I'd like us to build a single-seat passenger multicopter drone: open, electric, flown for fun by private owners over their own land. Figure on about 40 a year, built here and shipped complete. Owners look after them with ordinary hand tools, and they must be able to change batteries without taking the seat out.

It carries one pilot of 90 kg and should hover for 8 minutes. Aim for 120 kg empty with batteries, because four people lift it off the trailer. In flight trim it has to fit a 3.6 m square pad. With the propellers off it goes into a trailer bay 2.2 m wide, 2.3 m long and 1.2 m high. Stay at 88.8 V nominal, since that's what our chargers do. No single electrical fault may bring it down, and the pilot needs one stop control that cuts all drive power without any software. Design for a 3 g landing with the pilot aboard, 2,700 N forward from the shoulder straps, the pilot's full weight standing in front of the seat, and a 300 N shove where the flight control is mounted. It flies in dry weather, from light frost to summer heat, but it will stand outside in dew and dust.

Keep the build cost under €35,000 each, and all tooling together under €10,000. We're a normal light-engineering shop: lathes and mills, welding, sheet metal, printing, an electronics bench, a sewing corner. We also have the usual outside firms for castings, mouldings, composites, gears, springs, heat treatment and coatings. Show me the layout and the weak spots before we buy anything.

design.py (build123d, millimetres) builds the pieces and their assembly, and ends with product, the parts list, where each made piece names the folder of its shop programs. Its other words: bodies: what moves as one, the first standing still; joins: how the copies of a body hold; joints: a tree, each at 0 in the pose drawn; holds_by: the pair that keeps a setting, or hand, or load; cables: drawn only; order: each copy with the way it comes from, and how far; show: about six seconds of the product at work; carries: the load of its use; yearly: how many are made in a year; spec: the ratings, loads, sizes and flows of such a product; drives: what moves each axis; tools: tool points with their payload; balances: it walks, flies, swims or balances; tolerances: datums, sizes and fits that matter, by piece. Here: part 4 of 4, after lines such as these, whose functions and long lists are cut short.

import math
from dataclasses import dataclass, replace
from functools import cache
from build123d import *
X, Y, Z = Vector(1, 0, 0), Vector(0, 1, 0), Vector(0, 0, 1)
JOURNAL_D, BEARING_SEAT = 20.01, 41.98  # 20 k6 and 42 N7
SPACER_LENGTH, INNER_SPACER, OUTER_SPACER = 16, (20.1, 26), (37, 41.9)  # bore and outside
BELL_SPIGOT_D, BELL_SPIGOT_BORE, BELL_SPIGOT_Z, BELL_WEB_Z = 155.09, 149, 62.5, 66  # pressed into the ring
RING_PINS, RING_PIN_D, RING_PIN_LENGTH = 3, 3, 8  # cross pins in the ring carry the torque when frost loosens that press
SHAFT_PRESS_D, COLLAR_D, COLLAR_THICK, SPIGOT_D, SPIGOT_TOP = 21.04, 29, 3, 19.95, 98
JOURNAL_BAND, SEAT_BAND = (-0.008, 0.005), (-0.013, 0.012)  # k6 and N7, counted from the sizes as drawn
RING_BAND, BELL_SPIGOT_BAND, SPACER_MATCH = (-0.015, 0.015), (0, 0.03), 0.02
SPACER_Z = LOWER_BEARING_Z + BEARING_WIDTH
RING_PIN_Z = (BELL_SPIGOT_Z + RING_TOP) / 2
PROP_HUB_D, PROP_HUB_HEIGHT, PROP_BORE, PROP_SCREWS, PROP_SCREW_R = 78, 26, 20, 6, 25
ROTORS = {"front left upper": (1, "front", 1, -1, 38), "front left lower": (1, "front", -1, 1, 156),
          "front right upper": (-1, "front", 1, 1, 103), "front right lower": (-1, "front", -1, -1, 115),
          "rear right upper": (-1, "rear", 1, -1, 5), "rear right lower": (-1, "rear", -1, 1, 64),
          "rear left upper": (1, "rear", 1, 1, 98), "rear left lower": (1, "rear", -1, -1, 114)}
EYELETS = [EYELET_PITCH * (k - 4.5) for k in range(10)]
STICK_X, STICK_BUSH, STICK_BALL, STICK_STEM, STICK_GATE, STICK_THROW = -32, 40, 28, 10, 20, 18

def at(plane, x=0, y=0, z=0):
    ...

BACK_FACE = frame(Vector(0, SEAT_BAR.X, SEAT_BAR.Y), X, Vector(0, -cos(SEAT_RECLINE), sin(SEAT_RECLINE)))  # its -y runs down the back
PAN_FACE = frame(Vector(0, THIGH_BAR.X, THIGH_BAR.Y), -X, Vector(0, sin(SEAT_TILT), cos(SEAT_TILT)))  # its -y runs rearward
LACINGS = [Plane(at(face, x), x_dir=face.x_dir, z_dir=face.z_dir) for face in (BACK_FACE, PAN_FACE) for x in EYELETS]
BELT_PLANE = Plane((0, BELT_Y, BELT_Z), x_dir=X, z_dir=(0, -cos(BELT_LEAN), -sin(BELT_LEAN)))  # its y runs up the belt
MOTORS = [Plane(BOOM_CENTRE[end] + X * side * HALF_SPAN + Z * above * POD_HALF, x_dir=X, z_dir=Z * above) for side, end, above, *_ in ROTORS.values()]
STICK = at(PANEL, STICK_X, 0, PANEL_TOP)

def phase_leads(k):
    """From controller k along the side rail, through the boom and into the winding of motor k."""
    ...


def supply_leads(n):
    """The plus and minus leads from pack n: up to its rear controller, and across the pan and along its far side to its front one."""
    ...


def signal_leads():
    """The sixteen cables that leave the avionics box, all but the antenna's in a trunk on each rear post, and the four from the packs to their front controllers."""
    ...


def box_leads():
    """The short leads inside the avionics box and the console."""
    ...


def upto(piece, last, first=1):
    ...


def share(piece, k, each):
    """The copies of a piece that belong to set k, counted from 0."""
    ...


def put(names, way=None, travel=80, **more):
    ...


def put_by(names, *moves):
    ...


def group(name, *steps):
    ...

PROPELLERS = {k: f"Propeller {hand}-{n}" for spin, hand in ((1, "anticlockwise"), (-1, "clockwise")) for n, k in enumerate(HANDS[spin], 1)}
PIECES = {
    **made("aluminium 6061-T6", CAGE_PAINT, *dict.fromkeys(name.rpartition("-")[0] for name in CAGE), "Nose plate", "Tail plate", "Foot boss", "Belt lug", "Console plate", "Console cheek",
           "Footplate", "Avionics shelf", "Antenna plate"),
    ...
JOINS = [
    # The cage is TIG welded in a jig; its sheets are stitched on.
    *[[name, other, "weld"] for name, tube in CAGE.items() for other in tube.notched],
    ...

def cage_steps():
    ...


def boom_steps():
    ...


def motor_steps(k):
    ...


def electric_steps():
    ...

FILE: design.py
def seat_steps():
    """The sewn seat is rolled up, passed between the tubes and laced where it hangs."""
    top = len(EYELETS)
    return [put_by("Seat cushion-1", Z * 400, X * 500),
            group("seat", put("Seat sling-1"), put(upto("Eyelet", top), BACK_FACE.z_dir), put(upto("Eyelet", len(LACINGS), top + 1), PAN_FACE.z_dir), put("Seat bolster-1", X), put("Seat bolster-2", -X)),
            put("@seat", in_place="threaded"), put(upto("Seat lace", len(LACINGS)), in_place="tied"),
            *[step for n, side in ((1, 1), (2, -1)) for step in (put(f"Belt end-{n}", X * side), put(f"Belt bolt-{n}", X * side), put_by(f"Belt nut-{n}", X * -side * 15, Z * 80))],
            put("Belt webbing-1", in_place="threaded"), put("Belt buckle-1", BELT_PLANE.y_dir),
            put(upto("Shoulder strap", 2), in_place="tied")]


def propeller_steps(k):
    out = MOTORS[k].z_dir
    return [put(PROPELLERS[k], out, 30), put(f"Propeller cap-{k + 1}", out), put(share("Propeller screw", k, PROP_SCREWS), out)]


def rotor_body(k):
    own = ("Motor shaft", "Motor bell", "Rotor ring", "Magnet ring", "Inner spacer", "Thrust washer", "Shaft nut", "Propeller cap")
    return [*(f"{piece}-{k + 1}" for piece in own), *share("Bearing inner", k, 2), *share("Ring pin", k, RING_PINS), PROPELLERS[k], *share("Propeller screw", k, PROP_SCREWS)]


def spin(turns, more=lambda side, end: 0):
    """Every rotor at so many turns from the start, some of them further on."""
    return {name: 360 * (turns + more(side, end)) for name, (side, end, *_) in ROTORS.items()}


def bore_size(z, size):
    return {"at": [0, 0, z], "size": size}


def skin_size(d, z, size):
    return {"at": [0, d / 2, z], "size": size}


# The motor's fits. Both spacers have one length, so that the shaft nut's pull doesn't pass through the balls.
TOLERANCES = {
    "Motor base": {"features": [bore_size(SPACER_Z, SEAT_BAND)]},
    "Motor shaft": {"features": [skin_size(JOURNAL_D, SPACER_Z, JOURNAL_BAND), skin_size(SHAFT_PRESS_D, BELL_WEB_Z, "js6")]},
    "Motor bell": {"features": [bore_size(BELL_WEB_Z, "JS6"), skin_size(BELL_SPIGOT_D, RING_PIN_Z, BELL_SPIGOT_BAND)]},
    "Rotor ring": {"features": [bore_size(RING_PIN_Z, RING_BAND)]},
    **{piece: {"datums": [[sum(sizes) / 4, 0, 0]], "features": [{"at": [sum(sizes) / 4, 0, SPACER_LENGTH], "place": SPACER_MATCH}]}
       for piece, sizes in (("Inner spacer", INNER_SPACER), ("Outer spacer", OUTER_SPACER))},
}

# With one channel dead the other six rotors hover within their rated torque.
PILOT_KG, RATED_TORQUE, PEAK_TORQUE, HAND_FORCE, STRAP_FORCE, LANDING_G = 90, 36, 50, 300, 2700, 3
PEAK_RPM, PEAK_THRUST = {1: 2700, -1: 3000}, {1: 690, -1: 540}  # a lower rotor works in the upper one's wake: it turns faster, and lifts less
PILOT = (0, 880, 218)

product = {
    "name": "Single-seat coaxial multicopter",
    "yearly": 40,
    "pieces": PIECES,
    "bodies": {"frame": [], **{f"{name} rotor": rotor_body(k) for k, name in enumerate(ROTORS)}, "stick": ["Stick grip-1"]},
    "joins": JOINS,
    "tolerances": TOLERANCES,
    "joints": [*[{"name": name, "type": "hinge", "on": "frame", "moves": f"{name} rotor", "at": list(at(motor, z=SPACER_Z)), "axis": [0, 0, rotor[3]]} for (name, rotor), motor in zip(ROTORS.items(), MOTORS)],
               {"name": "stick", "type": "ball", "on": "frame", "moves": "stick", "at": list(STICK), "axis": [0, 0, 1],
                "range": {way: [-STICK_THROW, STICK_THROW] for way in ("tilt", "lean", "turn")}, "holds_by": ["Stick grip-1", "Stick base-1"]}],
    "drives": [{"joint": name, "by": [f"Stator core-{k}", f"Magnet ring-{k}"], "rated": RATED_TORQUE, "peak": PEAK_TORQUE, "speed": 6 * PEAK_RPM[rotor[2]], "brake": False}
               for k, (name, rotor) in enumerate(ROTORS.items(), 1)],
    "tools": [{"on": "Seat sling-1", "at": list(PILOT), "payload_kg": PILOT_KG}],
    "carries": [{"on": ["Seat sling-1"], "newtons": round(PILOT_KG * 9.81)}],
    "balances": True,
    # Four channels, which share no supply, fuse, plug, cable or switch contact. Each is one pack and two diagonal rotors; one fault stops one channel at most.
    # Rail of 88.8 V, from the pack, 136 A in hover, 190 A with a channel dead, 380 A at peak: the pack's own 250 A fuse and contactor, then a pair of 25 mm2
    # silicone leads to each of two 220 A speed controllers. Each controller runs its own fan, drives its motor through three 16 mm2 silicone leads inside the boom,
    # and reads the rotor's angle from them: there are no encoders or brakes. The rails float, and each pack watches its insulation. A pack is charged in place.
    # A motor is changed by releasing its three contacts from their plug and drawing the leads out of the boom.
    # Rail of 12 V, 0.7 A, from the pack's outlet by its signal cable; the hub board fuses every branch. Packs 1, 2 and 3 each feed one of the three voting
    # flight computers; pack 4 feeds the stick's channel A and the satellite receiver; pack 1 also the stick's channel B, the display and the range sensor.
    # Six CAN buses reach all three computers. Each is a line with 120 ohm in the units at its two ends, and stubs under 0.3 m. One to a channel: rear controller,
    # hub board, pack, front controller. Bus A: satellite receiver, hub board, stick A. Bus B: range sensor, hub board, stick B with the display.
    # Stop circuit, one to a channel, 12 V, 0.2 A: fuse, a cable of its own, one of the stop button's four contacts, a self-holding switch on the hub board, the pack's
    # contactor. So the stop button cuts all four without software. Key switch and arming button, in series, only set the four self-holding switches: in flight
    # they do nothing, and releasing the stop button restarts nothing. Once set, a pack precharges, and closes its contactor at 90% of its voltage; unset, it opens both.
    "cables": [*[cable for k in range(8) for cable in phase_leads(k)], *[cable for n in range(4) for cable in supply_leads(n)], *signal_leads(), *box_leads()],
    "order": [*cage_steps(), *boom_steps(), *[step for k in range(8) for step in motor_steps(k)], *electric_steps(), *seat_steps(), *[step for k in range(8) for step in propeller_steps(k)]],
    "show": [{"move": spin(0.5), "seconds": 1.2},
             {"move": spin(3), "seconds": 1.5, "steady": True},
             {"move": {**spin(6, lambda side, end: end == "rear"), "stick.tilt": 12}, "seconds": 1.2, "steady": True},
             {"move": {**spin(10, lambda side, end: (end == "rear") + (side > 0)), "stick.tilt": 0, "stick.lean": 12}, "seconds": 1.2, "steady": True},
             {"move": {**spin(14), "stick.lean": 0}, "seconds": 1.5}],
    "spec": {"grams": 120000,
             "volts": 88.8, "size": [None, None, 1060],
             "loads": [*[{"on": f"Motor base-{k}", "newtons": PEAK_THRUST[above], "way": [0, 0, 1]} for k, (side, _, above, *_) in enumerate(ROTORS.values(), 1) if side > 0],
                       {"on": "Stick base-1", "newtons": HAND_FORCE, "way": [0, 1, 0]},
                       {"on": "Footplate-1", "newtons": round(PILOT_KG * 9.81), "way": [0, 0, -1]},
                       {"on": "Seat pan-1", "newtons": round(LANDING_G * PILOT_KG * 9.81), "way": [0, 0, -1]}, {"on": "Seat bar-1", "newtons": STRAP_FORCE, "way": [0, -1, 0]}]},
}
